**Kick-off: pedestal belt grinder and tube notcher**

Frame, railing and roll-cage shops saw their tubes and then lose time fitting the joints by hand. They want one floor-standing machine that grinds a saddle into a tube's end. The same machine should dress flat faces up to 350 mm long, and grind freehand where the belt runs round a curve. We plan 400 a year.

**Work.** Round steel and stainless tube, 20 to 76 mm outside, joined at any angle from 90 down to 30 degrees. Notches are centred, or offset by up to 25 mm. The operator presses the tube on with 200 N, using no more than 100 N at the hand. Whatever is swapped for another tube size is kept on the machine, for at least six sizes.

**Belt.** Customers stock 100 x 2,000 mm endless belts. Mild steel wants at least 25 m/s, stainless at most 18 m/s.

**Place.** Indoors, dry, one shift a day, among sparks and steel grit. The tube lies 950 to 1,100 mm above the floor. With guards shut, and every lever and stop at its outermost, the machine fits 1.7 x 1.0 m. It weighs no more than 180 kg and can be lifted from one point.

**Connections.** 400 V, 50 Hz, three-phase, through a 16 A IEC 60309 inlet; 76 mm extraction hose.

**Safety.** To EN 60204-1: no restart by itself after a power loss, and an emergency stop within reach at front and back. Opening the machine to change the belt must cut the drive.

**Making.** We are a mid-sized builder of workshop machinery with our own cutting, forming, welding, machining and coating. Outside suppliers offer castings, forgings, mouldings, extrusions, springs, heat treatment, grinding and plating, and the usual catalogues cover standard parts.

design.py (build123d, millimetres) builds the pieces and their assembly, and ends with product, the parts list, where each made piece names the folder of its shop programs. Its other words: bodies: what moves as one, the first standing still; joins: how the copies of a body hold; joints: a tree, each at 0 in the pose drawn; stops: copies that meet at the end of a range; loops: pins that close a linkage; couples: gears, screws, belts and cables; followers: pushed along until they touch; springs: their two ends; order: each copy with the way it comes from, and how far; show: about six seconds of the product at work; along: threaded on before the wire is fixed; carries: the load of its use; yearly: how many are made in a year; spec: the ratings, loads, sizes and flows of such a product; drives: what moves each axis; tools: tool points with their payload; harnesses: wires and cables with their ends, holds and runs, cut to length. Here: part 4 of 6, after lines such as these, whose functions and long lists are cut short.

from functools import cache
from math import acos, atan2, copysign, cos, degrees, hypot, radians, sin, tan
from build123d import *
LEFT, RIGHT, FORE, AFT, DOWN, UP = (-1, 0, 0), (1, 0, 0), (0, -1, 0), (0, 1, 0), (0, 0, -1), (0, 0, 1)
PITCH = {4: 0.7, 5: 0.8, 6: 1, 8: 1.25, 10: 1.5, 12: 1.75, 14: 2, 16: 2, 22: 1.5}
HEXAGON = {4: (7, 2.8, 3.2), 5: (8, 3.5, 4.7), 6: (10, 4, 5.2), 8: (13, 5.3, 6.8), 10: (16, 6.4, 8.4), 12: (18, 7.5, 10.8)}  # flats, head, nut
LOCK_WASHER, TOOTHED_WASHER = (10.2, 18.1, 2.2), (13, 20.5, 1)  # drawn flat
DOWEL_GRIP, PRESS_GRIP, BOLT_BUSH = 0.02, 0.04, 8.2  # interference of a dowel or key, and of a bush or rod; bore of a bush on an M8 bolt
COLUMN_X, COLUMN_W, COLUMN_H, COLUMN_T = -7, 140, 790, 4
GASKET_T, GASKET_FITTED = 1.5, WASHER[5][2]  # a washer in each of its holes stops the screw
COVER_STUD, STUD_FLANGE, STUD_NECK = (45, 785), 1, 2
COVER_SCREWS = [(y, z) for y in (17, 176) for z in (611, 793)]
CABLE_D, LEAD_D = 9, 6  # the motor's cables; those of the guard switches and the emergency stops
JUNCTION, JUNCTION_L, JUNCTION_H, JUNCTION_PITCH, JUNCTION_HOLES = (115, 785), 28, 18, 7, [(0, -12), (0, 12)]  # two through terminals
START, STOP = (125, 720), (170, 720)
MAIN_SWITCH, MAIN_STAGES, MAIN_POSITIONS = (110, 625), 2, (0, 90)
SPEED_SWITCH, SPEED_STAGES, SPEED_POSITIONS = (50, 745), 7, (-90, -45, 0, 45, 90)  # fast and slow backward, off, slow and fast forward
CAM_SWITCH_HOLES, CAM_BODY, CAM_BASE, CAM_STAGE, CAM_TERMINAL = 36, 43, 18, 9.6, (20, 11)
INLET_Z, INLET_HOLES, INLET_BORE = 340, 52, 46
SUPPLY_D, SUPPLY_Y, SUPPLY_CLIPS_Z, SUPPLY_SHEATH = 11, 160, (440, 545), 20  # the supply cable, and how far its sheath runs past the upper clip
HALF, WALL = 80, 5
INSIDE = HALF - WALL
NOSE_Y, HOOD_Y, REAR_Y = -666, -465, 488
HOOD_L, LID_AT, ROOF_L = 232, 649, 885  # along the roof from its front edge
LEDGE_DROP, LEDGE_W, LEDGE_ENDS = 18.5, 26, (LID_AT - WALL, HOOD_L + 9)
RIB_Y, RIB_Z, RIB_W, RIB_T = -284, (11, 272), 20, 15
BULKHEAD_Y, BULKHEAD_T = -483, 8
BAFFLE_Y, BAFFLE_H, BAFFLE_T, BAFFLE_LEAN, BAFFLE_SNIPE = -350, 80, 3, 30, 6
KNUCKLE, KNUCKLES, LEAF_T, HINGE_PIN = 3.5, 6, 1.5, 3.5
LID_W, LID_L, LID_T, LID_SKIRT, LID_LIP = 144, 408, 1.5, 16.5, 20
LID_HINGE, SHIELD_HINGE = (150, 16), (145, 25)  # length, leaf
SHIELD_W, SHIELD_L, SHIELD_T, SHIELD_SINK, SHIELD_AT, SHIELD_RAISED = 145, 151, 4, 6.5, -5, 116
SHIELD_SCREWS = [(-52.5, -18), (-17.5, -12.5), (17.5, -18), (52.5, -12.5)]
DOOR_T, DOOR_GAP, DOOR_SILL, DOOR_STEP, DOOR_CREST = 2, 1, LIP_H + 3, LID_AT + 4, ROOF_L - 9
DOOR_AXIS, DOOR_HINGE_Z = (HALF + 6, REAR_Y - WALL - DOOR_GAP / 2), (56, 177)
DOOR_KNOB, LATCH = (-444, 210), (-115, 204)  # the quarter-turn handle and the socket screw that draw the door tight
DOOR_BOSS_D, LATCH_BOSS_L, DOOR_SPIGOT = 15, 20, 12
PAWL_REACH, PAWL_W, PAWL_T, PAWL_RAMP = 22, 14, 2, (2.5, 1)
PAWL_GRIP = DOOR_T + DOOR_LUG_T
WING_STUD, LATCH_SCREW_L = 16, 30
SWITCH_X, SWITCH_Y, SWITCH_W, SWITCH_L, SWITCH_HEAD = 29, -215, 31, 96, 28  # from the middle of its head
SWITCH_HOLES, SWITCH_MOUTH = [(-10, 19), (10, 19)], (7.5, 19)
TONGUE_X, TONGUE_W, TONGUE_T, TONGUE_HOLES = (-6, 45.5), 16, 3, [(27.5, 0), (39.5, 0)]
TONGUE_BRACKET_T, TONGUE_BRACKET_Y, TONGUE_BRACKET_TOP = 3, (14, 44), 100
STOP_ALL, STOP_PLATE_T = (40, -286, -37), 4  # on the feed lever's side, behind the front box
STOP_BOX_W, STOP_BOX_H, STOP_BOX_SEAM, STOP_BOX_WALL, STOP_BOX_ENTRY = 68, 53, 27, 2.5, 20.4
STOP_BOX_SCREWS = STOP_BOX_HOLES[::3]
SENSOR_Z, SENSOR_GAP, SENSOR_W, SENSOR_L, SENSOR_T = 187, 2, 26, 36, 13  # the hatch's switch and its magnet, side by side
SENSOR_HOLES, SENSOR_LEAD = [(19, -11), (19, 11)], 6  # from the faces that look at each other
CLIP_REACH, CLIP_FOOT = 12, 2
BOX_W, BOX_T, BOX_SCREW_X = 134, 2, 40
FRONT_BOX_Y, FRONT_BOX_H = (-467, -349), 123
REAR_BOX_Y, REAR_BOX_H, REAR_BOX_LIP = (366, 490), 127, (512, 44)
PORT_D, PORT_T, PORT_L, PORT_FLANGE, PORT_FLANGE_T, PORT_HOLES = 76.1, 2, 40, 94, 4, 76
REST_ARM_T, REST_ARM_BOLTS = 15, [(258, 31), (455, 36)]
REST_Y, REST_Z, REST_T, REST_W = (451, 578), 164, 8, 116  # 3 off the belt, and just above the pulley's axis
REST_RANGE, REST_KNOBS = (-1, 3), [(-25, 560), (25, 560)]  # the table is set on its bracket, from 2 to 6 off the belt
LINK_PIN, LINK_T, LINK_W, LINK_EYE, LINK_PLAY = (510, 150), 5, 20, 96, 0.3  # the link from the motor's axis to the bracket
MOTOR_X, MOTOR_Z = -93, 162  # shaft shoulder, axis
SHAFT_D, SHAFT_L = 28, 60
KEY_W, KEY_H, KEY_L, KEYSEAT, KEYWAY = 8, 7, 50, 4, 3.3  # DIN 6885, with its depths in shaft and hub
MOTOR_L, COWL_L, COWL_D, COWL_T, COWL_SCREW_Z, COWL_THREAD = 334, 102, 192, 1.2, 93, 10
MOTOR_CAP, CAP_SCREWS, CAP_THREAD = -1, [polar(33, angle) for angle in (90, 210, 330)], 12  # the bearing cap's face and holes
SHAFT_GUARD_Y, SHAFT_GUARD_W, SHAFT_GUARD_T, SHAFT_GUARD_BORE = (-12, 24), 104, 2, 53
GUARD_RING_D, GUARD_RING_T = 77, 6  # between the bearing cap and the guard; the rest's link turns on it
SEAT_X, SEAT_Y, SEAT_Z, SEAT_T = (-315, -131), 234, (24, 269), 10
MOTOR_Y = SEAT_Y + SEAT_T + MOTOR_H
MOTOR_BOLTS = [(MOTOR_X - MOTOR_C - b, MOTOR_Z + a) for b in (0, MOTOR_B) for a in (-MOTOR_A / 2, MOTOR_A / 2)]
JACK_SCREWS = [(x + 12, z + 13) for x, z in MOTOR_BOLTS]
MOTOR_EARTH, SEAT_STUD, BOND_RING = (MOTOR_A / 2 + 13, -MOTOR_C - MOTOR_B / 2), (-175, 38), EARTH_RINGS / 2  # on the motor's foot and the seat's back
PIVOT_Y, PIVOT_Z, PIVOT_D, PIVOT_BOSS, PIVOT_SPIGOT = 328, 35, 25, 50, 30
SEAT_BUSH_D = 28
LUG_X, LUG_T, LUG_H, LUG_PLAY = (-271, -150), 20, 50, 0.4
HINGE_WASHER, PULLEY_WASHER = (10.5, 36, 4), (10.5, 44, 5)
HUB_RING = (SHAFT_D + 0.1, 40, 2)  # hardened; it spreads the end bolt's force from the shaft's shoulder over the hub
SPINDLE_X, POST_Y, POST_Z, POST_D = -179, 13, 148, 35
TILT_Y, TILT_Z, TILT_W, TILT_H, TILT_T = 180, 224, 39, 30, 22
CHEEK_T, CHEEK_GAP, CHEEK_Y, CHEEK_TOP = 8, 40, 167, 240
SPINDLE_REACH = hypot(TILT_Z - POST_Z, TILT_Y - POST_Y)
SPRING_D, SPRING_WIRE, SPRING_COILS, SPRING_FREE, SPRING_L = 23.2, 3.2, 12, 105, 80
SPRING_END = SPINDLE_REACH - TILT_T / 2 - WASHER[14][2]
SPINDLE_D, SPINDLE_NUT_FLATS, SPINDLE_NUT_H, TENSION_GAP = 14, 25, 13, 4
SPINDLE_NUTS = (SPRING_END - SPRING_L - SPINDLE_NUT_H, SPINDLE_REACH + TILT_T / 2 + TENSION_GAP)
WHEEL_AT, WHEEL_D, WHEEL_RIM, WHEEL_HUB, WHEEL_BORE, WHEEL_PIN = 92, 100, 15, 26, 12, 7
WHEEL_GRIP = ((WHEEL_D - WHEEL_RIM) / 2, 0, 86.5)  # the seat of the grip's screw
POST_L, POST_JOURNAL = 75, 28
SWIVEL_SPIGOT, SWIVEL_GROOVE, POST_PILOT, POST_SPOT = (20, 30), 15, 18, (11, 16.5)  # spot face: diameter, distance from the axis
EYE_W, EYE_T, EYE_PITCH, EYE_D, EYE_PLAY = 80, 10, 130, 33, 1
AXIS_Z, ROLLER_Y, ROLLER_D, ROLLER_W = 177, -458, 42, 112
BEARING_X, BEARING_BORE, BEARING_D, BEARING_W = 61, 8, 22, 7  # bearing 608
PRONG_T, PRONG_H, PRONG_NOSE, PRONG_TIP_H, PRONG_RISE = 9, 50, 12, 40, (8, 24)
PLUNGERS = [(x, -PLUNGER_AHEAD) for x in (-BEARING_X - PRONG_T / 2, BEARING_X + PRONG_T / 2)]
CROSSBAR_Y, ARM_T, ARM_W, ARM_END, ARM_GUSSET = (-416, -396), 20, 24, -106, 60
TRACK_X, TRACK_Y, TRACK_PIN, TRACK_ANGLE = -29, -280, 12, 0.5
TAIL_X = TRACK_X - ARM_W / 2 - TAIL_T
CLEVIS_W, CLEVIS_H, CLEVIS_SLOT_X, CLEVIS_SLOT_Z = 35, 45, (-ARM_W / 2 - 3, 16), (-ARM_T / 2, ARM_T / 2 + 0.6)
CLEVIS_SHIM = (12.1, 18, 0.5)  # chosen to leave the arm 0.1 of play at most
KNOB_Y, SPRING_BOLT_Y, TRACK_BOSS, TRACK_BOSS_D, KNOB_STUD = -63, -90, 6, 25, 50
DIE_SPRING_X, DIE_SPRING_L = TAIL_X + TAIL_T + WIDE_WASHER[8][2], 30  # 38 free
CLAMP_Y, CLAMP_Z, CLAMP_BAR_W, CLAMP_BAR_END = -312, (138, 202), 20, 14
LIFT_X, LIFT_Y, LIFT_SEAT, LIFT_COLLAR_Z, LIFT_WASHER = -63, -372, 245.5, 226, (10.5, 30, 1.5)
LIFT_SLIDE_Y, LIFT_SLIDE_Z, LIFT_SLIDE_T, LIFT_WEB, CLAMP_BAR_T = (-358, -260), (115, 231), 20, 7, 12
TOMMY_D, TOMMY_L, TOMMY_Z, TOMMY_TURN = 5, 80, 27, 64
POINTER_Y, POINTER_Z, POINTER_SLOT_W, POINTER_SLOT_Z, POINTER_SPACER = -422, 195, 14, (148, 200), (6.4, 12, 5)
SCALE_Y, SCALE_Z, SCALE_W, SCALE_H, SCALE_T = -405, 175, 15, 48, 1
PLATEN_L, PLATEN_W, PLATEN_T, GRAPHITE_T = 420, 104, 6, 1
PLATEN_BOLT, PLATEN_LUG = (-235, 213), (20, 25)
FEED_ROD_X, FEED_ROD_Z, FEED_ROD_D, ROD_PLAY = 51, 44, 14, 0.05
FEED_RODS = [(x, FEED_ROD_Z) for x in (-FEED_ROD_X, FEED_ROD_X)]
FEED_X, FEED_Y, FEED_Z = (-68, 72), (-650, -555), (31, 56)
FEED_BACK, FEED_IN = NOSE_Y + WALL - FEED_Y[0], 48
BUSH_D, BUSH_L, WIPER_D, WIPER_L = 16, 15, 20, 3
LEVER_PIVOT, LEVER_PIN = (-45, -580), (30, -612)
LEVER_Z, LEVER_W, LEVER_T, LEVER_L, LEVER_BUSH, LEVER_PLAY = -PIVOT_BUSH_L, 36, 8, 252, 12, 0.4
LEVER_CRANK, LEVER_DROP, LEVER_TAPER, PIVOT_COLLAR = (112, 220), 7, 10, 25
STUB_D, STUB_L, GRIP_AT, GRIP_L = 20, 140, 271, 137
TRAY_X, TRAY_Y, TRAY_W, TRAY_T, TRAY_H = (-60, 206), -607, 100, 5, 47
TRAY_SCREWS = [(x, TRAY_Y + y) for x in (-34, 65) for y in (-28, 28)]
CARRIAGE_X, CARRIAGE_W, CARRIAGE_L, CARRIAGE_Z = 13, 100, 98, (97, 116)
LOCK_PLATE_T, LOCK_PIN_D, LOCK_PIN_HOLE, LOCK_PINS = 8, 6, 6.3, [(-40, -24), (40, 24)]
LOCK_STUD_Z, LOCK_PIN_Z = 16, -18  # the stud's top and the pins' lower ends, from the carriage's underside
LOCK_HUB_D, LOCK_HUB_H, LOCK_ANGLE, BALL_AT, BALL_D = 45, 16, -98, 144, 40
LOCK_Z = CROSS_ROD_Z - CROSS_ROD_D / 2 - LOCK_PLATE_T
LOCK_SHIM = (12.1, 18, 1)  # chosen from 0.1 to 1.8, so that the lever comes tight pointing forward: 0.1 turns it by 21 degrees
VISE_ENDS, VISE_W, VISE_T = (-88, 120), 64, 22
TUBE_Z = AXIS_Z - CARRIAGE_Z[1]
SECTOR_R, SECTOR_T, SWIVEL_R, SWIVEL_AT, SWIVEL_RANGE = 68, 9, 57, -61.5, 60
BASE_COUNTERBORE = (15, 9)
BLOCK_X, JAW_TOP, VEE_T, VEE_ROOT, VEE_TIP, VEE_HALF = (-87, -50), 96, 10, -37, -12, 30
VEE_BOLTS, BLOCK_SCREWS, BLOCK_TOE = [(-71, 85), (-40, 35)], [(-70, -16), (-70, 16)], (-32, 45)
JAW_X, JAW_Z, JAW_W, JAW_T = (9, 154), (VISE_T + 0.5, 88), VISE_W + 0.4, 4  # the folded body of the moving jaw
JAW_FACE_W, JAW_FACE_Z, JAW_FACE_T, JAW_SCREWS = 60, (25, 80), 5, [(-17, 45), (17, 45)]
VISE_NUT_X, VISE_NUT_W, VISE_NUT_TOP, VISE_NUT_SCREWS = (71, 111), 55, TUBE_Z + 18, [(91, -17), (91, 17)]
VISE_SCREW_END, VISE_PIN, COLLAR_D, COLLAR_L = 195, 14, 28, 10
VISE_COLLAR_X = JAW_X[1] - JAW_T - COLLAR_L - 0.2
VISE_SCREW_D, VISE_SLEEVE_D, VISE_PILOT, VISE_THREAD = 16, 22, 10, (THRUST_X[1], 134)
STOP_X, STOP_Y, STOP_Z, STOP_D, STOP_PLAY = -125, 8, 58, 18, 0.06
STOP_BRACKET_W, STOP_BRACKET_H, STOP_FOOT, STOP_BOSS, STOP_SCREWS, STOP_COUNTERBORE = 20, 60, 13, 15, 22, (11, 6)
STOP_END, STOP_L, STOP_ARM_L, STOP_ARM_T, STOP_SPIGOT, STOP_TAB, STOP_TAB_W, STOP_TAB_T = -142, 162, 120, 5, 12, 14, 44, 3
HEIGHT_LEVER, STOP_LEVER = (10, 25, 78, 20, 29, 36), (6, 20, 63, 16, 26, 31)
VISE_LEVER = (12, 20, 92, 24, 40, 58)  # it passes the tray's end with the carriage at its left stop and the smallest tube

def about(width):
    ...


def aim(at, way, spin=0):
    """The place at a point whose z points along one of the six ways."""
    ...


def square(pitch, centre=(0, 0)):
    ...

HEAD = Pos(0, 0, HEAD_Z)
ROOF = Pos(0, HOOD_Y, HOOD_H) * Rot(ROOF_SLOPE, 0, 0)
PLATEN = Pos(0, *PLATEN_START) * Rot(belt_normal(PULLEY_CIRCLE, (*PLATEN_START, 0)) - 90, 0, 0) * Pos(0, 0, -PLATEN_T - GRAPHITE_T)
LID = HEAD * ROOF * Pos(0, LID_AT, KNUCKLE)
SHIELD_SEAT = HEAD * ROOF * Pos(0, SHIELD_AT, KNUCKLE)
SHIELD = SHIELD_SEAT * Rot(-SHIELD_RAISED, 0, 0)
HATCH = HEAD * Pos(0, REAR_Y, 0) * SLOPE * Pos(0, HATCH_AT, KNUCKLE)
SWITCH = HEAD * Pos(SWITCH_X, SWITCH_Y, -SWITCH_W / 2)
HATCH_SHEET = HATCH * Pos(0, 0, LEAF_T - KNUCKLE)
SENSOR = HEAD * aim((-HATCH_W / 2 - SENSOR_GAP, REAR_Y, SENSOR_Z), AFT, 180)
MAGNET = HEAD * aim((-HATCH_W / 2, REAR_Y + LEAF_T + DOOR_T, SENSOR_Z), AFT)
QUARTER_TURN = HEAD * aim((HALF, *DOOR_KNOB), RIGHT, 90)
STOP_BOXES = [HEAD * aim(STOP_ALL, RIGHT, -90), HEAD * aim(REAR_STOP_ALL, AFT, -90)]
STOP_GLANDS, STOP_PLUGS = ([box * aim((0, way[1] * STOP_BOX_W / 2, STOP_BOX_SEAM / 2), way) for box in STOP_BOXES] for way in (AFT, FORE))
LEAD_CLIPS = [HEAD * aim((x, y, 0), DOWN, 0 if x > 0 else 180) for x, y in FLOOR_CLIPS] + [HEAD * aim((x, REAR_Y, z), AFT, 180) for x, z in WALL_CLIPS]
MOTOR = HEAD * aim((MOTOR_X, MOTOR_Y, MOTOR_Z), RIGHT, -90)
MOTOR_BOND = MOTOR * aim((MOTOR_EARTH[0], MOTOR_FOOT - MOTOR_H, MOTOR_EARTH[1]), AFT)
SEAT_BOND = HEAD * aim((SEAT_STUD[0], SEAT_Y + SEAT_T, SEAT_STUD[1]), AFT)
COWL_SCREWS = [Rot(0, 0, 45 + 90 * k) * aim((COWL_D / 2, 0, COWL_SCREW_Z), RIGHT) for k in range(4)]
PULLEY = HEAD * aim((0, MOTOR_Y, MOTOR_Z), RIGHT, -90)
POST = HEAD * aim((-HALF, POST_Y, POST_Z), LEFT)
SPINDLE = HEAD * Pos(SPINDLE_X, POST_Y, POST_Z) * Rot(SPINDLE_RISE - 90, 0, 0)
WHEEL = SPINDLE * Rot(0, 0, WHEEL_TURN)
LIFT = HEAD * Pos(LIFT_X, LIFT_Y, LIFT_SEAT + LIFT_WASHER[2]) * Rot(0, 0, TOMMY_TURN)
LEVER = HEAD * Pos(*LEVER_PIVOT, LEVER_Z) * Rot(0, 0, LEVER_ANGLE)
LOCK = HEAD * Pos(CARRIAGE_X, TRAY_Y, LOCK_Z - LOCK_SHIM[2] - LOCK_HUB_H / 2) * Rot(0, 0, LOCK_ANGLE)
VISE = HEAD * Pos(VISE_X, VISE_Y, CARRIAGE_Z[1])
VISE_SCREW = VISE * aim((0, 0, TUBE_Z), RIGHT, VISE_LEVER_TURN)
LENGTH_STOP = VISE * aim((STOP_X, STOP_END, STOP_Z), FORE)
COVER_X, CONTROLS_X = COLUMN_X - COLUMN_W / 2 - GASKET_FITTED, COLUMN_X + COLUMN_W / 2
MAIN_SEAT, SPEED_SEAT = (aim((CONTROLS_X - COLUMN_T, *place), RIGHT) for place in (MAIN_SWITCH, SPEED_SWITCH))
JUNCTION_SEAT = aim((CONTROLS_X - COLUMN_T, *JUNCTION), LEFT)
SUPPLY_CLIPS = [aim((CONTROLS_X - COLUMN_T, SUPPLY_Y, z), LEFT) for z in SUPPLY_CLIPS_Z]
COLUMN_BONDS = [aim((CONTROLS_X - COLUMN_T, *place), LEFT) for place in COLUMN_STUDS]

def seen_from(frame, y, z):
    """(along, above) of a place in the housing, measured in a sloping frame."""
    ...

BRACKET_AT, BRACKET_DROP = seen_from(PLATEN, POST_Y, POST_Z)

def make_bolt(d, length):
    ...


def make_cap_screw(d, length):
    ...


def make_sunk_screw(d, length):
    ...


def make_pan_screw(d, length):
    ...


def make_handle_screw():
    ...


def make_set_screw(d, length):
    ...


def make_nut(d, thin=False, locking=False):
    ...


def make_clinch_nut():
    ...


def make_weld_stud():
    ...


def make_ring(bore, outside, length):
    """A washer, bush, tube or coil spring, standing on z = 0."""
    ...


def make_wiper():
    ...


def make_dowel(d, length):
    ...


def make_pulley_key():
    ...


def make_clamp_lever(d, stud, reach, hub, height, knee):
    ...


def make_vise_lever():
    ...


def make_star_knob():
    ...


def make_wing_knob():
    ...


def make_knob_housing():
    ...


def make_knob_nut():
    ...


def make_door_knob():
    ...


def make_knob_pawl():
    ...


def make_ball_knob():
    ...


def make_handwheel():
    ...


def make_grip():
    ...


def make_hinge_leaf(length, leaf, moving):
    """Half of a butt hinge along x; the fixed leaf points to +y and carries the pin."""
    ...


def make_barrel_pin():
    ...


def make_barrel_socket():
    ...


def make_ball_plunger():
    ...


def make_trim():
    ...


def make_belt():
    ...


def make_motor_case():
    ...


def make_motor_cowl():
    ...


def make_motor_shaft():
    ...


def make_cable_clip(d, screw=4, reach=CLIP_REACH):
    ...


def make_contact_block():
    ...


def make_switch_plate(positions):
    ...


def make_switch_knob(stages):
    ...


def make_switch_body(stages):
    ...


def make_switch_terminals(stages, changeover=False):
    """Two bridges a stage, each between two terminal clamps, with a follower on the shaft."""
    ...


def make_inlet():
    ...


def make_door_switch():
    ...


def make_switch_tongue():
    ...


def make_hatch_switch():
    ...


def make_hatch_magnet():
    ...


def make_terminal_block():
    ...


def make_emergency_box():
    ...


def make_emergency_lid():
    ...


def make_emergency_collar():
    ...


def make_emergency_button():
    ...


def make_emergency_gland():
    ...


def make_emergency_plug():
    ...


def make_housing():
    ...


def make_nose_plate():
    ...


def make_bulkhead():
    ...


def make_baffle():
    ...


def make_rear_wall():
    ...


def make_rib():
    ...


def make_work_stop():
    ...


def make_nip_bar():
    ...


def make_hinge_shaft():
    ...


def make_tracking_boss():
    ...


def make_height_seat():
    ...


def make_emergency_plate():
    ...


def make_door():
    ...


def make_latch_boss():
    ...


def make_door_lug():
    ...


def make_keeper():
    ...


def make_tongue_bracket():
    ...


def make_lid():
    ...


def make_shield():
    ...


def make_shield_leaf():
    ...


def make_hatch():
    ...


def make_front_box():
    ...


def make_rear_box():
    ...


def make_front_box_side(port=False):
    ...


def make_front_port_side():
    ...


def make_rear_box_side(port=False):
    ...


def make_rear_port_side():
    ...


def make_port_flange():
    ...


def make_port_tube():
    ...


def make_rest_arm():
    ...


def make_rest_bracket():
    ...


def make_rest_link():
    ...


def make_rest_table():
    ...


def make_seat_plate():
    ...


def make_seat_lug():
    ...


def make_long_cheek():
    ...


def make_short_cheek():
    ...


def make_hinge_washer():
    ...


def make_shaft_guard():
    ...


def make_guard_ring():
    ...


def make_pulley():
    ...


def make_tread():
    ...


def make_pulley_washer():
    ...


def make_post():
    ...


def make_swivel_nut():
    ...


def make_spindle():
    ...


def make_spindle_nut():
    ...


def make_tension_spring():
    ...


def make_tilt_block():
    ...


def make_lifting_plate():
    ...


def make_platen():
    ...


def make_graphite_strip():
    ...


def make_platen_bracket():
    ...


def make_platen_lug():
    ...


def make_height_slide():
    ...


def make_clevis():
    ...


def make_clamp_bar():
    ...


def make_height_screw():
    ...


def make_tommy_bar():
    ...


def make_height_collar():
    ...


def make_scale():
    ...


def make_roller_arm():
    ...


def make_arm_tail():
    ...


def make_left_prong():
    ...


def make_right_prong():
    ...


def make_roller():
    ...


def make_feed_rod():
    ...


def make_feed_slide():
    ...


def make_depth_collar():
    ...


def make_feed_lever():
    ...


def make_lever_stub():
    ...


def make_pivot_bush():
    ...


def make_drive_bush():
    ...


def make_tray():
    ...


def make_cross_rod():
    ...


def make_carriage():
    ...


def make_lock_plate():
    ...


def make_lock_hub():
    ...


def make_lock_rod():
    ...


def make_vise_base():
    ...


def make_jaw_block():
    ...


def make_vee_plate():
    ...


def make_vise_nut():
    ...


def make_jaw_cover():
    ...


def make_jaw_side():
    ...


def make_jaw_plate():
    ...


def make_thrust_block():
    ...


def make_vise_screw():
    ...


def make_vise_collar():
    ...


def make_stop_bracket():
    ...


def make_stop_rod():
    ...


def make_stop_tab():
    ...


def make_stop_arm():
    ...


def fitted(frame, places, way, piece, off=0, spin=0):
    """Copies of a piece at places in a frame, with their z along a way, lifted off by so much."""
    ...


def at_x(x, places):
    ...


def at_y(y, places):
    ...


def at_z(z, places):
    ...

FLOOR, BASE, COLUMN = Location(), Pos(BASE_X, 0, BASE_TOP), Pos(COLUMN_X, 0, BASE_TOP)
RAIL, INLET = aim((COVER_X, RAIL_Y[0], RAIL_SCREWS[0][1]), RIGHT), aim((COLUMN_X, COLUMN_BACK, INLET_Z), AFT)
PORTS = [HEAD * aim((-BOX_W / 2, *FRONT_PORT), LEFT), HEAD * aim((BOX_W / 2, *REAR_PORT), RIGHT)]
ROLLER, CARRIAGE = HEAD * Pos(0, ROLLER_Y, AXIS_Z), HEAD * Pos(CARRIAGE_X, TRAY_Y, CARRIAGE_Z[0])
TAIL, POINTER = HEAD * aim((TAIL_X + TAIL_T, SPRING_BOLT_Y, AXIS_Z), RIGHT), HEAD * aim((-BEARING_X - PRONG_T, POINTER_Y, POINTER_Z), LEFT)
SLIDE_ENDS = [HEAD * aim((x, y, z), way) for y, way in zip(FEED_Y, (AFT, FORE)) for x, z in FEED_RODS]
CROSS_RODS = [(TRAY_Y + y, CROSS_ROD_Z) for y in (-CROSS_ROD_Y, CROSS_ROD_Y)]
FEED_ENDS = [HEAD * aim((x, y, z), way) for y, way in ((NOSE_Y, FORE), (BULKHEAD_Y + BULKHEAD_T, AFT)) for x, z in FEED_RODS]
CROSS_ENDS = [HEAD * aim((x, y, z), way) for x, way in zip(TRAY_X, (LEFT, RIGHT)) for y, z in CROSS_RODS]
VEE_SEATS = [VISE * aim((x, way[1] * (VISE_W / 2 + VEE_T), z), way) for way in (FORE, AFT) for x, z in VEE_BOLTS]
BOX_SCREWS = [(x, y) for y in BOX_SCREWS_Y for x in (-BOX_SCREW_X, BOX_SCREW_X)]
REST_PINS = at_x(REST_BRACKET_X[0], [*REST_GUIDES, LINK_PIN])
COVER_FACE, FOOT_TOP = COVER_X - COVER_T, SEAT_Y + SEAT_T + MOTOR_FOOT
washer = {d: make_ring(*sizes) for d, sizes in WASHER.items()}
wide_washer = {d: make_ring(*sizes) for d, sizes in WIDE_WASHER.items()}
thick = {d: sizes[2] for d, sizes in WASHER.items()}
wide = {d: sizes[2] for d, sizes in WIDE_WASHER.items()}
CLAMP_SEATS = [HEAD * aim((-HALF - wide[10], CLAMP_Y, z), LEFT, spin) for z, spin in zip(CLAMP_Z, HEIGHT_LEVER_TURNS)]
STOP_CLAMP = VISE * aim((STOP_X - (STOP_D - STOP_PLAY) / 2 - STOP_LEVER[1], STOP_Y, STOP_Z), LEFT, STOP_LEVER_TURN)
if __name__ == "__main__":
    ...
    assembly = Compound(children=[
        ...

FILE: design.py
        STOP_BOXES[0] * Pos(0, 0, -STOP_PLATE_T) * make_emergency_plate(),  # Emergency plate-1
        *[box * make_emergency_box() for box in STOP_BOXES],  # Emergency box
        *[box * make_emergency_lid() for box in STOP_BOXES],  # Emergency lid
        *[box * make_emergency_collar() for box in STOP_BOXES],  # Emergency collar
        *[box * make_emergency_button() for box in STOP_BOXES],  # Emergency button
        *[entry * make_emergency_gland() for entry in STOP_GLANDS],  # Emergency gland
        *[entry * make_emergency_plug() for entry in STOP_PLUGS],  # Emergency plug
        *[box * Pos(x, y, STOP_BOX_WALL) * make_pan_screw(4, 8) for box in STOP_BOXES for x, y in STOP_BOX_SCREWS],  # Emergency screw
        aim((CONTROLS_X - COLUMN_T, *START), RIGHT) * make_contact_block(),  # Start contact-1
        aim((CONTROLS_X - COLUMN_T, *STOP), RIGHT) * make_contact_block(),  # Stop contact-1
        aim((CONTROLS_X, *MAIN_SWITCH), RIGHT) * make_switch_plate(MAIN_POSITIONS),  # Main plate-1
        aim((CONTROLS_X, *MAIN_SWITCH), RIGHT) * make_switch_knob(MAIN_STAGES),  # Main knob-1
        aim((CONTROLS_X, *SPEED_SWITCH), RIGHT) * make_switch_plate(SPEED_POSITIONS),  # Speed plate-1
        aim((CONTROLS_X, *SPEED_SWITCH), RIGHT) * make_switch_knob(SPEED_STAGES),  # Speed knob-1
        MAIN_SEAT * make_switch_body(MAIN_STAGES),  # Main switch-1
        MAIN_SEAT * make_switch_terminals(MAIN_STAGES),  # Main terminals-1
        SPEED_SEAT * make_switch_body(SPEED_STAGES),  # Speed switch-1
        SPEED_SEAT * make_switch_terminals(SPEED_STAGES, changeover=True),  # Speed terminals-1
        *fitted(FLOOR, at_x(CONTROLS_X + 5, square(CAM_SWITCH_HOLES, MAIN_SWITCH) + square(CAM_SWITCH_HOLES, SPEED_SWITCH)), RIGHT, make_pan_screw(4, 16)),  # Switch screw
        INLET * make_inlet(),  # Inlet-1
        *fitted(INLET, at_z(5, square(INLET_HOLES)), UP, make_pan_screw(4, 10)),  # Inlet screw
        *[clip * make_cable_clip(SUPPLY_D) for clip in SUPPLY_CLIPS],  # Supply clip
        *[clip * aim((-CLIP_REACH, 0, -COLUMN_T), DOWN) * make_pan_screw(4, 10) for clip in SUPPLY_CLIPS],  # Supply clip screw
        *[clip * Pos(-CLIP_REACH, 0, CLIP_FOOT) * make_nut(4) for clip in SUPPLY_CLIPS],  # Supply clip nut
        SWITCH * make_door_switch(),  # Door switch-1
        *fitted(SWITCH, at_z(-SWITCH_W / 2, SWITCH_HOLES), DOWN, make_pan_screw(4, 35)),  # Door switch screw
        SENSOR * make_hatch_switch(),  # Hatch switch-1
        MAGNET * make_hatch_magnet(),  # Hatch magnet-1
        *[case * Pos(x, y, SENSOR_T) * make_pan_screw(4, 20) for case in (SENSOR, MAGNET) for x, y in SENSOR_HOLES],  # Hatch screw
        *fitted(MAGNET, at_z(-DOOR_T, SENSOR_HOLES), DOWN, make_nut(4)),  # Hatch nut
        JUNCTION_SEAT * make_terminal_block(),  # Terminal block-1
        *fitted(JUNCTION_SEAT, at_z(CLIP_FOOT, JUNCTION_HOLES), UP, make_pan_screw(4, 6)),  # Block screw
        *[clip * make_cable_clip(LEAD_D) for clip in LEAD_CLIPS],  # Cable clip

        *[clip * Pos(-CLIP_REACH, 0, CLIP_FOOT) * make_pan_screw(4, 6) for clip in LEAD_CLIPS],  # Clip screw
        *[seat * make_weld_stud() for seat in COLUMN_BONDS],  # Earth stud
        *[seat * Pos(0, 0, STUD_NECK + z) * make_nut(5) for z in (0, HEXAGON[5][2] + BOND_RING) for seat in COLUMN_BONDS],  # Earth nut

        HEAD * make_housing(),  # Housing-1
        HEAD * Pos(0, NOSE_Y, 0) * make_nose_plate(),  # Nose plate-1
        HEAD * Pos(0, BULKHEAD_Y, 0) * make_bulkhead(),  # Bulkhead-1
        HEAD * Pos(0, BAFFLE_Y, WALL) * Rot(-BAFFLE_LEAN, 0, 0) * make_baffle(),  # Baffle-1
        HEAD * Pos(0, REAR_Y, 0) * make_rear_wall(),  # Rear wall-1
        HEAD * Pos(-HALF, RIB_Y, RIB_Z[0]) * make_rib(),  # Rib-1
        HEAD * ROOF * Pos(0, HOOD_L, 0) * make_work_stop(),  # Work stop-1
        HEAD * ROOF * Pos(0, LID_AT, 0) * make_nip_bar(),  # Nip bar-1
        HEAD * aim((-HALF, PIVOT_Y, PIVOT_Z), LEFT) * make_hinge_shaft(),  # Hinge shaft-1
        HEAD * aim((-HALF, KNOB_Y, AXIS_Z), LEFT) * make_tracking_boss(),  # Tracking boss-1

        HEAD * Pos(HALF - DOOR_T, 0, 0) * make_door(),  # Door-1
        *[HEAD * Pos(*DOOR_AXIS, z) * make_barrel_pin() for z in DOOR_HINGE_Z],  # Door hinge pin
        *[HEAD * Pos(*DOOR_AXIS, z) * make_barrel_socket() for z in DOOR_HINGE_Z],  # Door hinge socket
        QUARTER_TURN * make_knob_housing(),  # Knob housing-1
        QUARTER_TURN * aim((0, 0, -DOOR_T), DOWN) * make_knob_nut(),  # Knob nut-1
        QUARTER_TURN * make_door_knob(),  # Door knob-1
        QUARTER_TURN * Pos(0, 0, -PAWL_GRIP) * make_knob_pawl(),  # Knob pawl-1
        QUARTER_TURN * aim((0, 0, -PAWL_GRIP - PAWL_T), DOWN) * make_pan_screw(4, 8),  # Pawl screw-1
        HEAD * aim((HALF, *LATCH), RIGHT) * make_latch_boss(),  # Latch boss-1
        HEAD * aim((HALF + LATCH_BOSS_L, *LATCH), RIGHT) * make_cap_screw(8, LATCH_SCREW_L),  # Latch screw-1
        HEAD * ROOF * Pos(HALF - DOOR_T, seen_from(ROOF, *DOOR_KNOB)[0], 0) * make_door_lug(),  # Door lug-1
        SWITCH * make_tongue_bracket(),  # Tongue bracket-1
        SWITCH * make_switch_tongue(),  # Switch tongue-1
        *fitted(SWITCH, at_y(TONGUE_T / 2 + TONGUE_BRACKET_T, TONGUE_HOLES), AFT, make_pan_screw(4, 10)),  # Tongue screw
        *fitted(SWITCH, at_y(-TONGUE_T / 2, TONGUE_HOLES), FORE, make_nut(4)),  # Tongue nut
        HEAD * PLATEN * Pos(HALF - DOOR_T, seen_from(PLATEN, *LATCH)[0], 0) * make_keeper(),  # Keeper-1
        LID * make_hinge_leaf(*LID_HINGE, False),  # Lid hinge-1
        LID * make_hinge_leaf(*LID_HINGE, True),  # Lid leaf-1
        LID * Pos(0, 0, -KNUCKLE) * make_lid(),  # Lid-1
        *[LID * Pos(x, -KNUCKLE - 1, -KNUCKLE - LEDGE_DROP) * make_trim() for x in about(LID_W - LID_T)],  # Edge trim
        SHIELD_SEAT * make_hinge_leaf(*SHIELD_HINGE, False),  # Shield hinge-1
        SHIELD * make_shield_leaf(),  # Shield leaf-1
        SHIELD * Pos(0, 0, LEAF_T - KNUCKLE) * make_shield(),  # Shield-1
        *fitted(SHIELD, at_z(-KNUCKLE, SHIELD_SCREWS), DOWN, make_sunk_screw(4, 12)),  # Shield screw
        *fitted(SHIELD, at_z(LEAF_T - KNUCKLE + SHIELD_T, SHIELD_SCREWS), UP, washer[4]),  # Shield washer
        *fitted(SHIELD, at_z(LEAF_T - KNUCKLE + SHIELD_T, SHIELD_SCREWS), UP, make_nut(4), thick[4]),  # Shield nut
        HATCH * make_hinge_leaf(*LID_HINGE, False),  # Lid hinge-2
        HATCH * make_hinge_leaf(*LID_HINGE, True),  # Lid leaf-2
        HATCH_SHEET * make_hatch(),  # Hatch-1

        HEAD * Pos(0, FRONT_BOX_Y[0], 0) * make_front_box(),  # Front box-1
        HEAD * Pos(-BOX_W / 2, FRONT_BOX_Y[0], 0) * make_front_port_side(),  # Front port side-1
        HEAD * Pos(BOX_W / 2 - BOX_T, FRONT_BOX_Y[0], 0) * make_front_box_side(),  # Front box side-1
        HEAD * Pos(0, REAR_BOX_Y[0], 0) * make_rear_box(),  # Rear box-1
        HEAD * Pos(BOX_W / 2 - BOX_T, REAR_BOX_Y[0], 0) * make_rear_port_side(),  # Rear port side-1
        HEAD * Pos(-BOX_W / 2, REAR_BOX_Y[0], 0) * make_rear_box_side(),  # Rear box side-1
        *[port * make_port_flange() for port in PORTS],  # Port flange
        *[port * Pos(0, 0, PORT_FLANGE_T) * make_port_tube() for port in PORTS],  # Port tube
        *[port * Pos(x, y, PORT_FLANGE_T) * make_cap_screw(5, 10) for port in PORTS for x, y in square(PORT_HOLES)],  # Port screw
        *[port * aim((x, y, -BOX_T), DOWN) * make_clinch_nut() for port in PORTS for x, y in square(PORT_HOLES)],  # Clinch nut
        *fitted(HEAD, at_z(-BOX_T, BOX_SCREWS[6:]), DOWN, make_clinch_nut()),  # Clinch nut
        *fitted(FLOOR, at_x(COVER_X + GASKET_FITTED + COLUMN_T, COVER_SCREWS), RIGHT, make_clinch_nut()),  # Clinch nut
        *fitted(HEAD, at_z(-BOX_T, BOX_SCREWS[:6]), DOWN, make_cap_screw(5, 8)),  # Box screw
        *fitted(HEAD, at_z(WALL, BOX_SCREWS[6:]), UP, make_cap_screw(5, 10)),  # Rear box screw
        HEAD * Pos(-HALF - REST_ARM_T, 0, 0) * make_rest_arm(),  # Rest arm-1
        *fitted(HEAD, at_x(-HALF - REST_ARM_T, REST_ARM_BOLTS), LEFT, wide_washer[8]),  # Rest arm washer
        *fitted(HEAD, at_x(-HALF - REST_ARM_T, REST_ARM_BOLTS), LEFT, make_bolt(8, 30), wide[8]),  # Rest arm bolt
        *fitted(HEAD, at_x(-INSIDE, REST_ARM_BOLTS), RIGHT, make_nut(8)),  # Rest arm nut
        HEAD * make_rest_bracket(),  # Rest bracket-1
        *fitted(HEAD, REST_PINS, RIGHT, make_pivot_bush()),  # Pivot bush
        *fitted(HEAD, REST_PINS, LEFT, wide_washer[8]),  # Guide washer
        *fitted(HEAD, REST_PINS, LEFT, make_bolt(8, 20), wide[8]),  # Rest bolt
        HEAD * aim((-HALF - REST_ARM_T, *LINK_PIN), RIGHT) * washer[8],  # Link washer-1
        HEAD * Pos(thick[8] - HALF - REST_ARM_T, MOTOR_Y, MOTOR_Z) * make_rest_link(),  # Rest link-1
        HEAD * Pos(0, REST_Y[0], REST_Z) * make_rest_table(),  # Rest table-1
        *fitted(HEAD, at_z(REST_Z - 2 * REST_T, REST_KNOBS), DOWN, washer[6]),  # Rest washer
        *fitted(HEAD, at_z(REST_Z - 2 * REST_T, REST_KNOBS), DOWN, make_wing_knob(), thick[6]),  # Rest knob

        HEAD * Pos(0, SEAT_Y, 0) * make_seat_plate(),  # Seat plate-1
        *[HEAD * Pos(x, PIVOT_Y, PIVOT_Z) * make_seat_lug() for x in LUG_X],  # Seat lug
        *fitted(HEAD, [(x, PIVOT_Y, PIVOT_Z) for x in LUG_X], RIGHT, make_ring(PIVOT_D, SEAT_BUSH_D + PRESS_GRIP, LUG_T)),  # Seat bush
        HEAD * Pos(SPINDLE_X - CHEEK_GAP / 2 - CHEEK_T, TILT_Y, TILT_Z) * make_long_cheek(),  # Long cheek-1
        HEAD * Pos(SPINDLE_X + CHEEK_GAP / 2, TILT_Y, TILT_Z) * make_short_cheek(),  # Short cheek-1
        HEAD * aim((LUG_X[0] - LUG_PLAY, PIVOT_Y, PIVOT_Z), LEFT) * make_hinge_washer(),  # Hinge washer-1
        HEAD * aim((LUG_X[0] - LUG_PLAY - HINGE_WASHER[2], PIVOT_Y, PIVOT_Z), LEFT) * make_cap_screw(10, 20),  # Hinge screw-1
        MOTOR * make_motor_case(),  # Motor case-1
        MOTOR * Pos(0, 0, -MOTOR_L) * make_motor_cowl(),  # Motor cowl-1
        *[MOTOR * Pos(0, 0, -MOTOR_L) * seat * make_pan_screw(4, 8) for seat in COWL_SCREWS],  # Cowl screw
        MOTOR * make_motor_shaft(),  # Motor shaft-1
        MOTOR * aim((SHAFT_D / 2 - KEYSEAT, 0, SHAFT_L / 2), RIGHT, 90) * make_pulley_key(),  # Pulley key-1
        MOTOR * Pos(0, 0, MOTOR_CAP) * make_guard_ring(),  # Guard ring-1
        MOTOR * Pos(0, 0, MOTOR_CAP + GUARD_RING_T) * make_shaft_guard(),  # Shaft guard-1
        *fitted(MOTOR, at_z(MOTOR_CAP + GUARD_RING_T, CAP_SCREWS), UP, make_pan_screw(4, 16), SHAFT_GUARD_T),  # Guard screw
        *fitted(HEAD, at_y(FOOT_TOP, MOTOR_BOLTS), AFT, washer[10]),  # Motor washer
        *fitted(HEAD, at_y(SEAT_Y, MOTOR_BOLTS[:1]), FORE, washer[10]),  # Motor washer
        *fitted(HEAD, at_y(FOOT_TOP, MOTOR_BOLTS[1:]), AFT, make_ring(*LOCK_WASHER), thick[10]),  # Motor lock washer
        *fitted(HEAD, at_y(FOOT_TOP, MOTOR_BOLTS[1:]), AFT, make_bolt(10, 25), thick[10] + LOCK_WASHER[2]),  # Motor bolt
        *fitted(HEAD, at_y(FOOT_TOP, MOTOR_BOLTS[:1]), AFT, make_bolt(10, 35), thick[10]),  # Long motor bolt
        *fitted(HEAD, at_y(SEAT_Y, MOTOR_BOLTS[:1]), FORE, make_nut(10), thick[10]),  # Motor nut
        *fitted(HEAD, at_y(SEAT_Y, JACK_SCREWS), FORE, make_set_screw(8, SEAT_T)),  # Jack screw
        MOTOR_BOND * Pos(0, 0, BOND_RING) * make_bolt(5, 10),  # Motor earth screw-1
        SEAT_BOND * make_weld_stud(),  # Seat earth stud-1
        *[SEAT_BOND * Pos(0, 0, STUD_NECK + z) * make_nut(5) for z in (0, HEXAGON[5][2] + BOND_RING)],  # Seat earth nut
        MOTOR * make_ring(*HUB_RING),  # Hub ring-1
        PULLEY * make_pulley(),  # Pulley-1
        PULLEY * make_tread(),  # Tread-1
        MOTOR * Pos(0, 0, SHAFT_L + 1) * make_pulley_washer(),  # Pulley washer-1
        MOTOR * Pos(0, 0, SHAFT_L + 1 + PULLEY_WASHER[2]) * make_bolt(10, 25),  # Pulley bolt-1
        HEAD * make_belt(),  # Belt-1

        POST * make_post(),  # Post-1
        POST * Pos(0, EYE_PLAY - 0.1, 0.5) * make_lifting_plate(),  # Lifting plate-1
        *fitted(POST, [(0, 0, -WALL - PLATEN_T)], DOWN, washer[12]),  # Post washer
        *fitted(POST, [(0, 0, -WALL - PLATEN_T)], DOWN, make_bolt(12, 35), thick[12]),  # Post bolt
        POST * aim((POST_SPOT[1], 0, POST_L - SWIVEL_GROOVE), RIGHT) * make_cap_screw(6, 10),  # Post screw-1
        SPINDLE * aim((0, 0, 0), RIGHT, 90) * make_swivel_nut(),  # Swivel nut-1
        WHEEL * make_spindle(),  # Spindle-1
        WHEEL * aim((0, 0, -WHEEL_AT), DOWN) * make_handwheel(),  # Handwheel-1
        WHEEL * aim((0, 0, -WHEEL_AT), DOWN) * Pos(*WHEEL_GRIP) * make_handle_screw(),  # Handwheel screw-1
        WHEEL * aim((0, -12, -WHEEL_AT - WHEEL_PIN), AFT) * make_ring(2.4, 4, 24),  # Handwheel pin-1
        *[WHEEL * Pos(0, 0, z) * make_spindle_nut() for z in SPINDLE_NUTS],  # Spindle nut
        *fitted(WHEEL, [(0, 13, z + SPINDLE_NUT_H / 2) for z in SPINDLE_NUTS], AFT, make_set_screw(5, 6)),  # Spindle set screw
        SPINDLE * Pos(0, 0, SPRING_END - SPRING_L) * make_tension_spring(),  # Tension spring-1
        SPINDLE * Pos(0, 0, SPRING_END) * washer[14],  # Thrust washer-1
        SPINDLE * Pos(0, 0, SPINDLE_REACH) * make_tilt_block(),  # Tilt block-1
        *[SPINDLE * aim((way[0] * (CHEEK_GAP / 2 + CHEEK_T), 0, SPINDLE_REACH), way) * washer[8] for way in (LEFT, RIGHT)],  # Trunnion washer
        *[SPINDLE * aim((way[0] * (CHEEK_GAP / 2 + CHEEK_T + thick[8]), 0, SPINDLE_REACH), way) * make_bolt(8, 16) for way in (LEFT, RIGHT)],  # Trunnion bolt

        HEAD * PLATEN * make_platen(),  # Platen-1
        HEAD * PLATEN * Pos(0, 0, PLATEN_T) * make_graphite_strip(),  # Graphite strip-1
        HEAD * PLATEN * Pos(0, BRACKET_AT, 0) * make_platen_bracket(),  # Platen bracket-1
        HEAD * Pos(-INSIDE, *PLATEN_BOLT) * make_platen_lug(),  # Platen lug-1
        *fitted(HEAD, at_x(-HALF, [PLATEN_BOLT]), LEFT, washer[10]),  # Platen washer
        *fitted(HEAD, at_x(-HALF, [PLATEN_BOLT]), LEFT, make_bolt(10, 25), thick[10]),  # Platen bolt
        HEAD * Pos(-INSIDE, 0, 0) * make_height_slide(),  # Height slide-1
        HEAD * Pos(TRACK_X, TRACK_Y, AXIS_Z) * make_clevis(),  # Clevis-1
        HEAD * Pos(TRACK_X, TRACK_Y, AXIS_Z - CLEVIS_H / 2) * make_dowel(TRACK_PIN, CLEVIS_H),  # Clevis pin-1
        HEAD * Pos(TRACK_X, TRACK_Y, AXIS_Z + ARM_T / 2) * make_ring(*CLEVIS_SHIM),  # Clevis shim-1
        HEAD * Pos(LIFT_WEB - INSIDE, CLAMP_Y, CLAMP_Z[0]) * make_clamp_bar(),  # Clamp bar-1
        *fitted(HEAD, [(-HALF, CLAMP_Y, z) for z in CLAMP_Z], LEFT, wide_washer[10]),  # Clamp washer
        *[seat * make_clamp_lever(*HEIGHT_LEVER) for seat in CLAMP_SEATS],  # Height lever
        *[seat * Pos(0, 0, HEIGHT_LEVER[4]) * make_handle_screw() for seat in CLAMP_SEATS],  # Height lever screw
        HEAD * Pos(LIFT_X, LIFT_Y, LIFT_SEAT) * make_height_seat(),  # Height seat-1
        HEAD * Pos(LIFT_X, LIFT_Y, LIFT_SEAT) * make_ring(*LIFT_WASHER),  # Height washer-1
        LIFT * make_height_screw(),  # Height screw-1
        LIFT * aim((-TOMMY_L / 2, 0, TOMMY_Z), RIGHT) * make_tommy_bar(),  # Tommy bar-1
        HEAD * Pos(LIFT_X, LIFT_Y, LIFT_COLLAR_Z) * make_height_collar(),  # Height collar-1
        HEAD * aim((LIFT_X + 10, LIFT_Y, LIFT_COLLAR_Z + COLLAR_L / 2), RIGHT) * make_set_screw(4, 5),  # Height set screw-1
        POINTER * make_ring(*POINTER_SPACER),  # Pointer spacer-1
        POINTER * Pos(0, 0, POINTER_SPACER[2]) * make_cap_screw(6, 12),  # Pointer screw-1
        HEAD * aim((-HALF, SCALE_Y, SCALE_Z), LEFT) * make_scale(),  # Scale-1
        HEAD * Pos(TRACK_X, TRACK_Y, AXIS_Z) * make_roller_arm(),  # Roller arm-1
        HEAD * Pos(TAIL_X, SPRING_BOLT_Y, AXIS_Z) * make_arm_tail(),  # Arm tail-1
        ROLLER * Pos(-BEARING_X, 0, 0) * make_left_prong(),  # Left prong-1
        ROLLER * Pos(BEARING_X, 0, 0) * make_right_prong(),  # Right prong-1
        *fitted(ROLLER, at_z(-BEARING_D / 2, PLUNGERS), UP, make_ball_plunger()),  # Ball plunger
        *fitted(ROLLER, at_z(-PRONG_TIP_H / 2, PLUNGERS), DOWN, make_nut(6, thin=True), spin=90),  # Plunger nut
        ROLLER * aim((0, 0, 0), RIGHT) * make_roller(),  # Roller-1
        *[ROLLER * aim((way[0] * BEARING_X, 0, 0), way) * make_ring(BEARING_BORE, 12.5, BEARING_W) for way in (LEFT, RIGHT)],  # Bearing inner
        *[ROLLER * aim((way[0] * BEARING_X, 0, 0), way) * make_ring(12.6, BEARING_D, BEARING_W) for way in (LEFT, RIGHT)],  # Bearing outer
        HEAD * aim((TAIL_X - KNOB_STUD, KNOB_Y, AXIS_Z), LEFT) * make_star_knob(),  # Tracking knob-1
        HEAD * aim((-HALF - TRACK_BOSS, KNOB_Y, AXIS_Z), LEFT) * make_nut(10),  # Tracking nut-1
        HEAD * aim((PITCH[10] - INSIDE, KNOB_Y, AXIS_Z), RIGHT) * make_nut(10, locking=True),  # Tracking stop nut-1
        *fitted(HEAD, [(-HALF, SPRING_BOLT_Y, AXIS_Z)], LEFT, washer[8]),  # Spring bolt washer
        *fitted(HEAD, [(-HALF, SPRING_BOLT_Y, AXIS_Z)], LEFT, make_bolt(8, 90), thick[8]),  # Spring bolt
        HEAD * aim((-INSIDE, SPRING_BOLT_Y, AXIS_Z), RIGHT) * make_nut(8),  # Spring bolt nut-1
        *[TAIL * Pos(0, 0, z) * wide_washer[8] for z in (0, wide[8] + DIE_SPRING_L)],  # Seat washer
        TAIL * Pos(0, 0, wide[8]) * make_ring(8.6, 15.4, DIE_SPRING_L),  # Die spring-1
        TAIL * Pos(0, 0, 2 * wide[8] + DIE_SPRING_L) * make_nut(8, locking=True),  # Spring lock nut-1

        *fitted(HEAD, at_y(NOSE_Y + WALL, FEED_RODS), AFT, make_feed_rod()),  # Feed rod
        *[end * washer[8] for end in FEED_ENDS],  # Feed rod washer
        *[end * Pos(0, 0, thick[8]) * make_bolt(8, 20) for end in FEED_ENDS],  # Feed rod bolt
        HEAD * Pos(0, FEED_Y[0], 0) * make_feed_slide(),  # Feed slide-1
        *[end * Pos(0, 0, WIPER_L) * make_ring(FEED_ROD_D, BUSH_D + PRESS_GRIP, BUSH_L) for end in SLIDE_ENDS],  # Feed bush
        *[end * make_wiper() for end in SLIDE_ENDS],  # Feed wiper
        HEAD * aim((FEED_ROD_X, FEED_Y[1] + FEED_IN, FEED_ROD_Z), AFT, -90) * make_depth_collar(),  # Depth collar-1
        HEAD * Pos(FEED_ROD_X, FEED_Y[1] + FEED_IN + COLLAR_L / 2, FEED_ROD_Z + (FEED_ROD_D - ROD_PLAY) / 2 + 8) * make_set_screw(6, 8),  # Collar screw-1
        LEVER * make_feed_lever(),  # Feed lever-1
        LEVER * aim((LEVER_L, 0, LEVER_T / 2 - LEVER_DROP), RIGHT) * make_lever_stub(),  # Lever stub-1
        LEVER * aim((GRIP_AT, 0, LEVER_T / 2 - LEVER_DROP), RIGHT) * make_grip(),  # Grip-1
        LEVER * make_pivot_bush(),  # Pivot bush-5
        HEAD * Pos(*LEVER_PIN, LEVER_Z) * make_drive_bush(),  # Drive bush-1
        *fitted(HEAD, at_z(LEVER_Z, [LEVER_PIVOT, LEVER_PIN]), DOWN, wide_washer[8]),  # Lever washer
        *fitted(HEAD, at_z(LEVER_Z, [LEVER_PIVOT]), DOWN, make_bolt(8, 30), wide[8]),  # Pivot bolt
        HEAD * Pos(*LEVER_PIVOT, WALL) * make_nut(8, locking=True),  # Pivot nut-1
        *fitted(HEAD, at_z(LEVER_Z, [LEVER_PIN]), DOWN, make_bolt(8, 60), wide[8]),  # Drive bolt

        HEAD * Pos(0, TRAY_Y, FEED_Z[1]) * make_tray(),  # Tray-1
        *fitted(HEAD, at_z(FEED_Z[1] + TRAY_T, TRAY_SCREWS), UP, make_sunk_screw(6, 16)),  # Tray screw
        *fitted(HEAD, at_x(TRAY_X[0] + TRAY_T, CROSS_RODS), RIGHT, make_cross_rod()),  # Cross rod
        *[end * washer[6] for end in CROSS_ENDS],  # Cross rod washer
        *[end * Pos(0, 0, thick[6]) * make_bolt(6, 20) for end in CROSS_ENDS],  # Cross rod bolt
        CARRIAGE * make_carriage(),  # Carriage-1
        CARRIAGE * Pos(0, 0, LOCK_STUD_Z) * make_set_screw(12, 50),  # Lock stud-1
        *fitted(CARRIAGE, at_z(LOCK_PIN_Z, LOCK_PINS), UP, make_dowel(LOCK_PIN_D, 30)),  # Lock pin
        HEAD * Pos(CARRIAGE_X, TRAY_Y, LOCK_Z) * make_lock_plate(),  # Lock plate-1
        LOCK * Pos(0, 0, LOCK_HUB_H / 2) * make_ring(*LOCK_SHIM),  # Lock shim-1
        LOCK * make_lock_hub(),  # Lock hub-1
        LOCK * aim((0, 0, 0), RIGHT) * make_lock_rod(),  # Lock rod-1
        LOCK * aim((BALL_AT, 0, 0), LEFT) * make_nut(10),  # Ball nut-1
        LOCK * aim((BALL_AT, 0, 0), RIGHT) * make_ball_knob(),  # Ball knob-1

        VISE * make_vise_base(),  # Vise base-1
        VISE * Pos(0, 0, VISE_T) * make_sunk_screw(8, 35),  # Centre screw-1
        VISE * Pos(*polar(SWIVEL_R, SWIVEL_AT), SECTOR_T) * washer[8],  # Swivel washer-1
        VISE * Pos(*polar(SWIVEL_R, SWIVEL_AT), SECTOR_T + thick[8]) * make_cap_screw(8, 25),  # Swivel screw-1
        VISE * make_jaw_block(),  # Jaw block-1
        VISE * make_vise_nut(),  # Vise nut-1
        *fitted(VISE, at_z(BASE_COUNTERBORE[1], BLOCK_SCREWS + VISE_NUT_SCREWS), DOWN, make_cap_screw(8, 25)),  # Vise base screw
        *[VISE * Pos(0, y, 0) * make_vee_plate() for y in (-VISE_W / 2, VISE_W / 2 + VEE_T)],  # Vee plate
        *[seat * washer[8] for seat in VEE_SEATS],  # Vee washer
        *[seat * Pos(0, 0, thick[8]) * make_bolt(8, 25) for seat in VEE_SEATS],  # Vee bolt
        VISE * make_jaw_cover(),  # Jaw cover-1
        *[VISE * Pos(sum(JAW_X) / 2, 0, 0) * Rot(0, 0, turn) * Pos(0, -JAW_W / 2, 0) * make_jaw_side() for turn in (0, 180)],  # Jaw side
        VISE * Pos(JAW_X[0], 0, 0) * make_jaw_plate(),  # Jaw plate-1
        VISE * make_thrust_block(),  # Thrust block-1
        *fitted(VISE, at_x(JAW_X[0] - JAW_FACE_T, JAW_SCREWS), LEFT, make_sunk_screw(5, 16)),  # Jaw screw

        VISE_SCREW * make_vise_screw(),  # Vise screw-1
        VISE * aim((VISE_COLLAR_X, 0, TUBE_Z), RIGHT, -90) * make_vise_collar(),  # Vise collar-1
        VISE * aim((VISE_COLLAR_X + COLLAR_L / 2, 0, TUBE_Z - VISE_SCREW_D / 2 - 8), DOWN) * make_set_screw(6, 8),  # Collar screw-2
        VISE_SCREW * Pos(0, 0, VISE_SCREW_END) * make_vise_lever(),  # Vise lever-1
        VISE_SCREW * Pos(0, 0, VISE_SCREW_END + VISE_LEVER[4]) * make_handle_screw(),  # Vise lever screw-1
        VISE_SCREW * aim((-11, 0, VISE_SCREW_END - VISE_PIN), RIGHT) * make_ring(2.4, 4, 22),  # Vise pin-1
        VISE * Pos(STOP_X, STOP_Y, STOP_Z) * make_stop_bracket(),  # Stop bracket-1
        *fitted(VISE, [(BLOCK_X[0] - STOP_FOOT + STOP_COUNTERBORE[1], STOP_Y, STOP_Z + z) for z in (-STOP_SCREWS, STOP_SCREWS)], LEFT, make_cap_screw(6, 16)),  # Bracket screw
        STOP_CLAMP * make_clamp_lever(*STOP_LEVER),  # Stop lever-1
        STOP_CLAMP * Pos(0, 0, STOP_LEVER[4]) * make_handle_screw(),  # Stop lever screw-1
        LENGTH_STOP * make_stop_rod(),  # Stop rod-1
        LENGTH_STOP * Pos(0, (STOP_PLAY - STOP_D) / 2, 0) * make_stop_tab(),  # Stop tab-1
        LENGTH_STOP * make_stop_arm(),  # Stop arm-1
        LENGTH_STOP * Pos(0, 0, STOP_ARM_T + STOP_PLAY) * washer[8],  # Stop washer-1
        LENGTH_STOP * Pos(0, 0, STOP_ARM_T + STOP_PLAY + thick[8]) * make_bolt(8, 16),  # Stop bolt-1
    ])


# Pieces

BLUE, GREY, BLACK, OXIDE, ZINC, BRIGHT = "#1c55a6 paint", "#cfd1d2 paint", "black paint", "blackened steel", "zinc steel", "steel"
S235, DC01, C45, FREE_CUTTING = "mild steel S235", "steel DC01", "steel C45", "free-cutting steel 11SMnPb30"


def made(material, finish, names, **more):
    return {name: {"folder": name.lower().replace(" ", "_"), "material": material, "finish": finish, **more} for name in names.split(", ")}


def standard(size, names, finish=ZINC):
    return {name: {"bought": size, "finish": finish} for name in names.split(", ")}


def unit(name, material, finish, grams, *threads):
    return {"bought": name, "material": material, "finish": finish, "grams": grams, **({"threads": list(threads)} if threads else {})}


def thread(male, d, start, end, pitch=None):
    """A metric thread between two points, or between two heights on the z axis."""
    a, b = (list(p) if isinstance(p, tuple) else [0, 0, p] for p in (start, end))
    return {"male": male, "d": d, "pitch": pitch or PITCH[d], "from": a, "to": b}


def with_screw(name, handle):
    """A bought handle and the zinc-plated screw that belongs to it."""
    return {name: handle, f"{name} screw": unit(handle["bought"], S235, ZINC, 2)}


def clamp_lever(name, sizes, grams):
    d, stud, reach = sizes[:3]
    return with_screw(name, unit(f"ratchet lever M{d} x {stud}, {reach} long", "zinc", BLACK, grams, thread(True, d, 0, -stud)))


MOTOR_NAME = "two-speed induction motor IEC 100L B3, Dahlander, 400 V, 2.5 / 3.3 kW, 1400 / 2800 rpm, with winding thermostats"
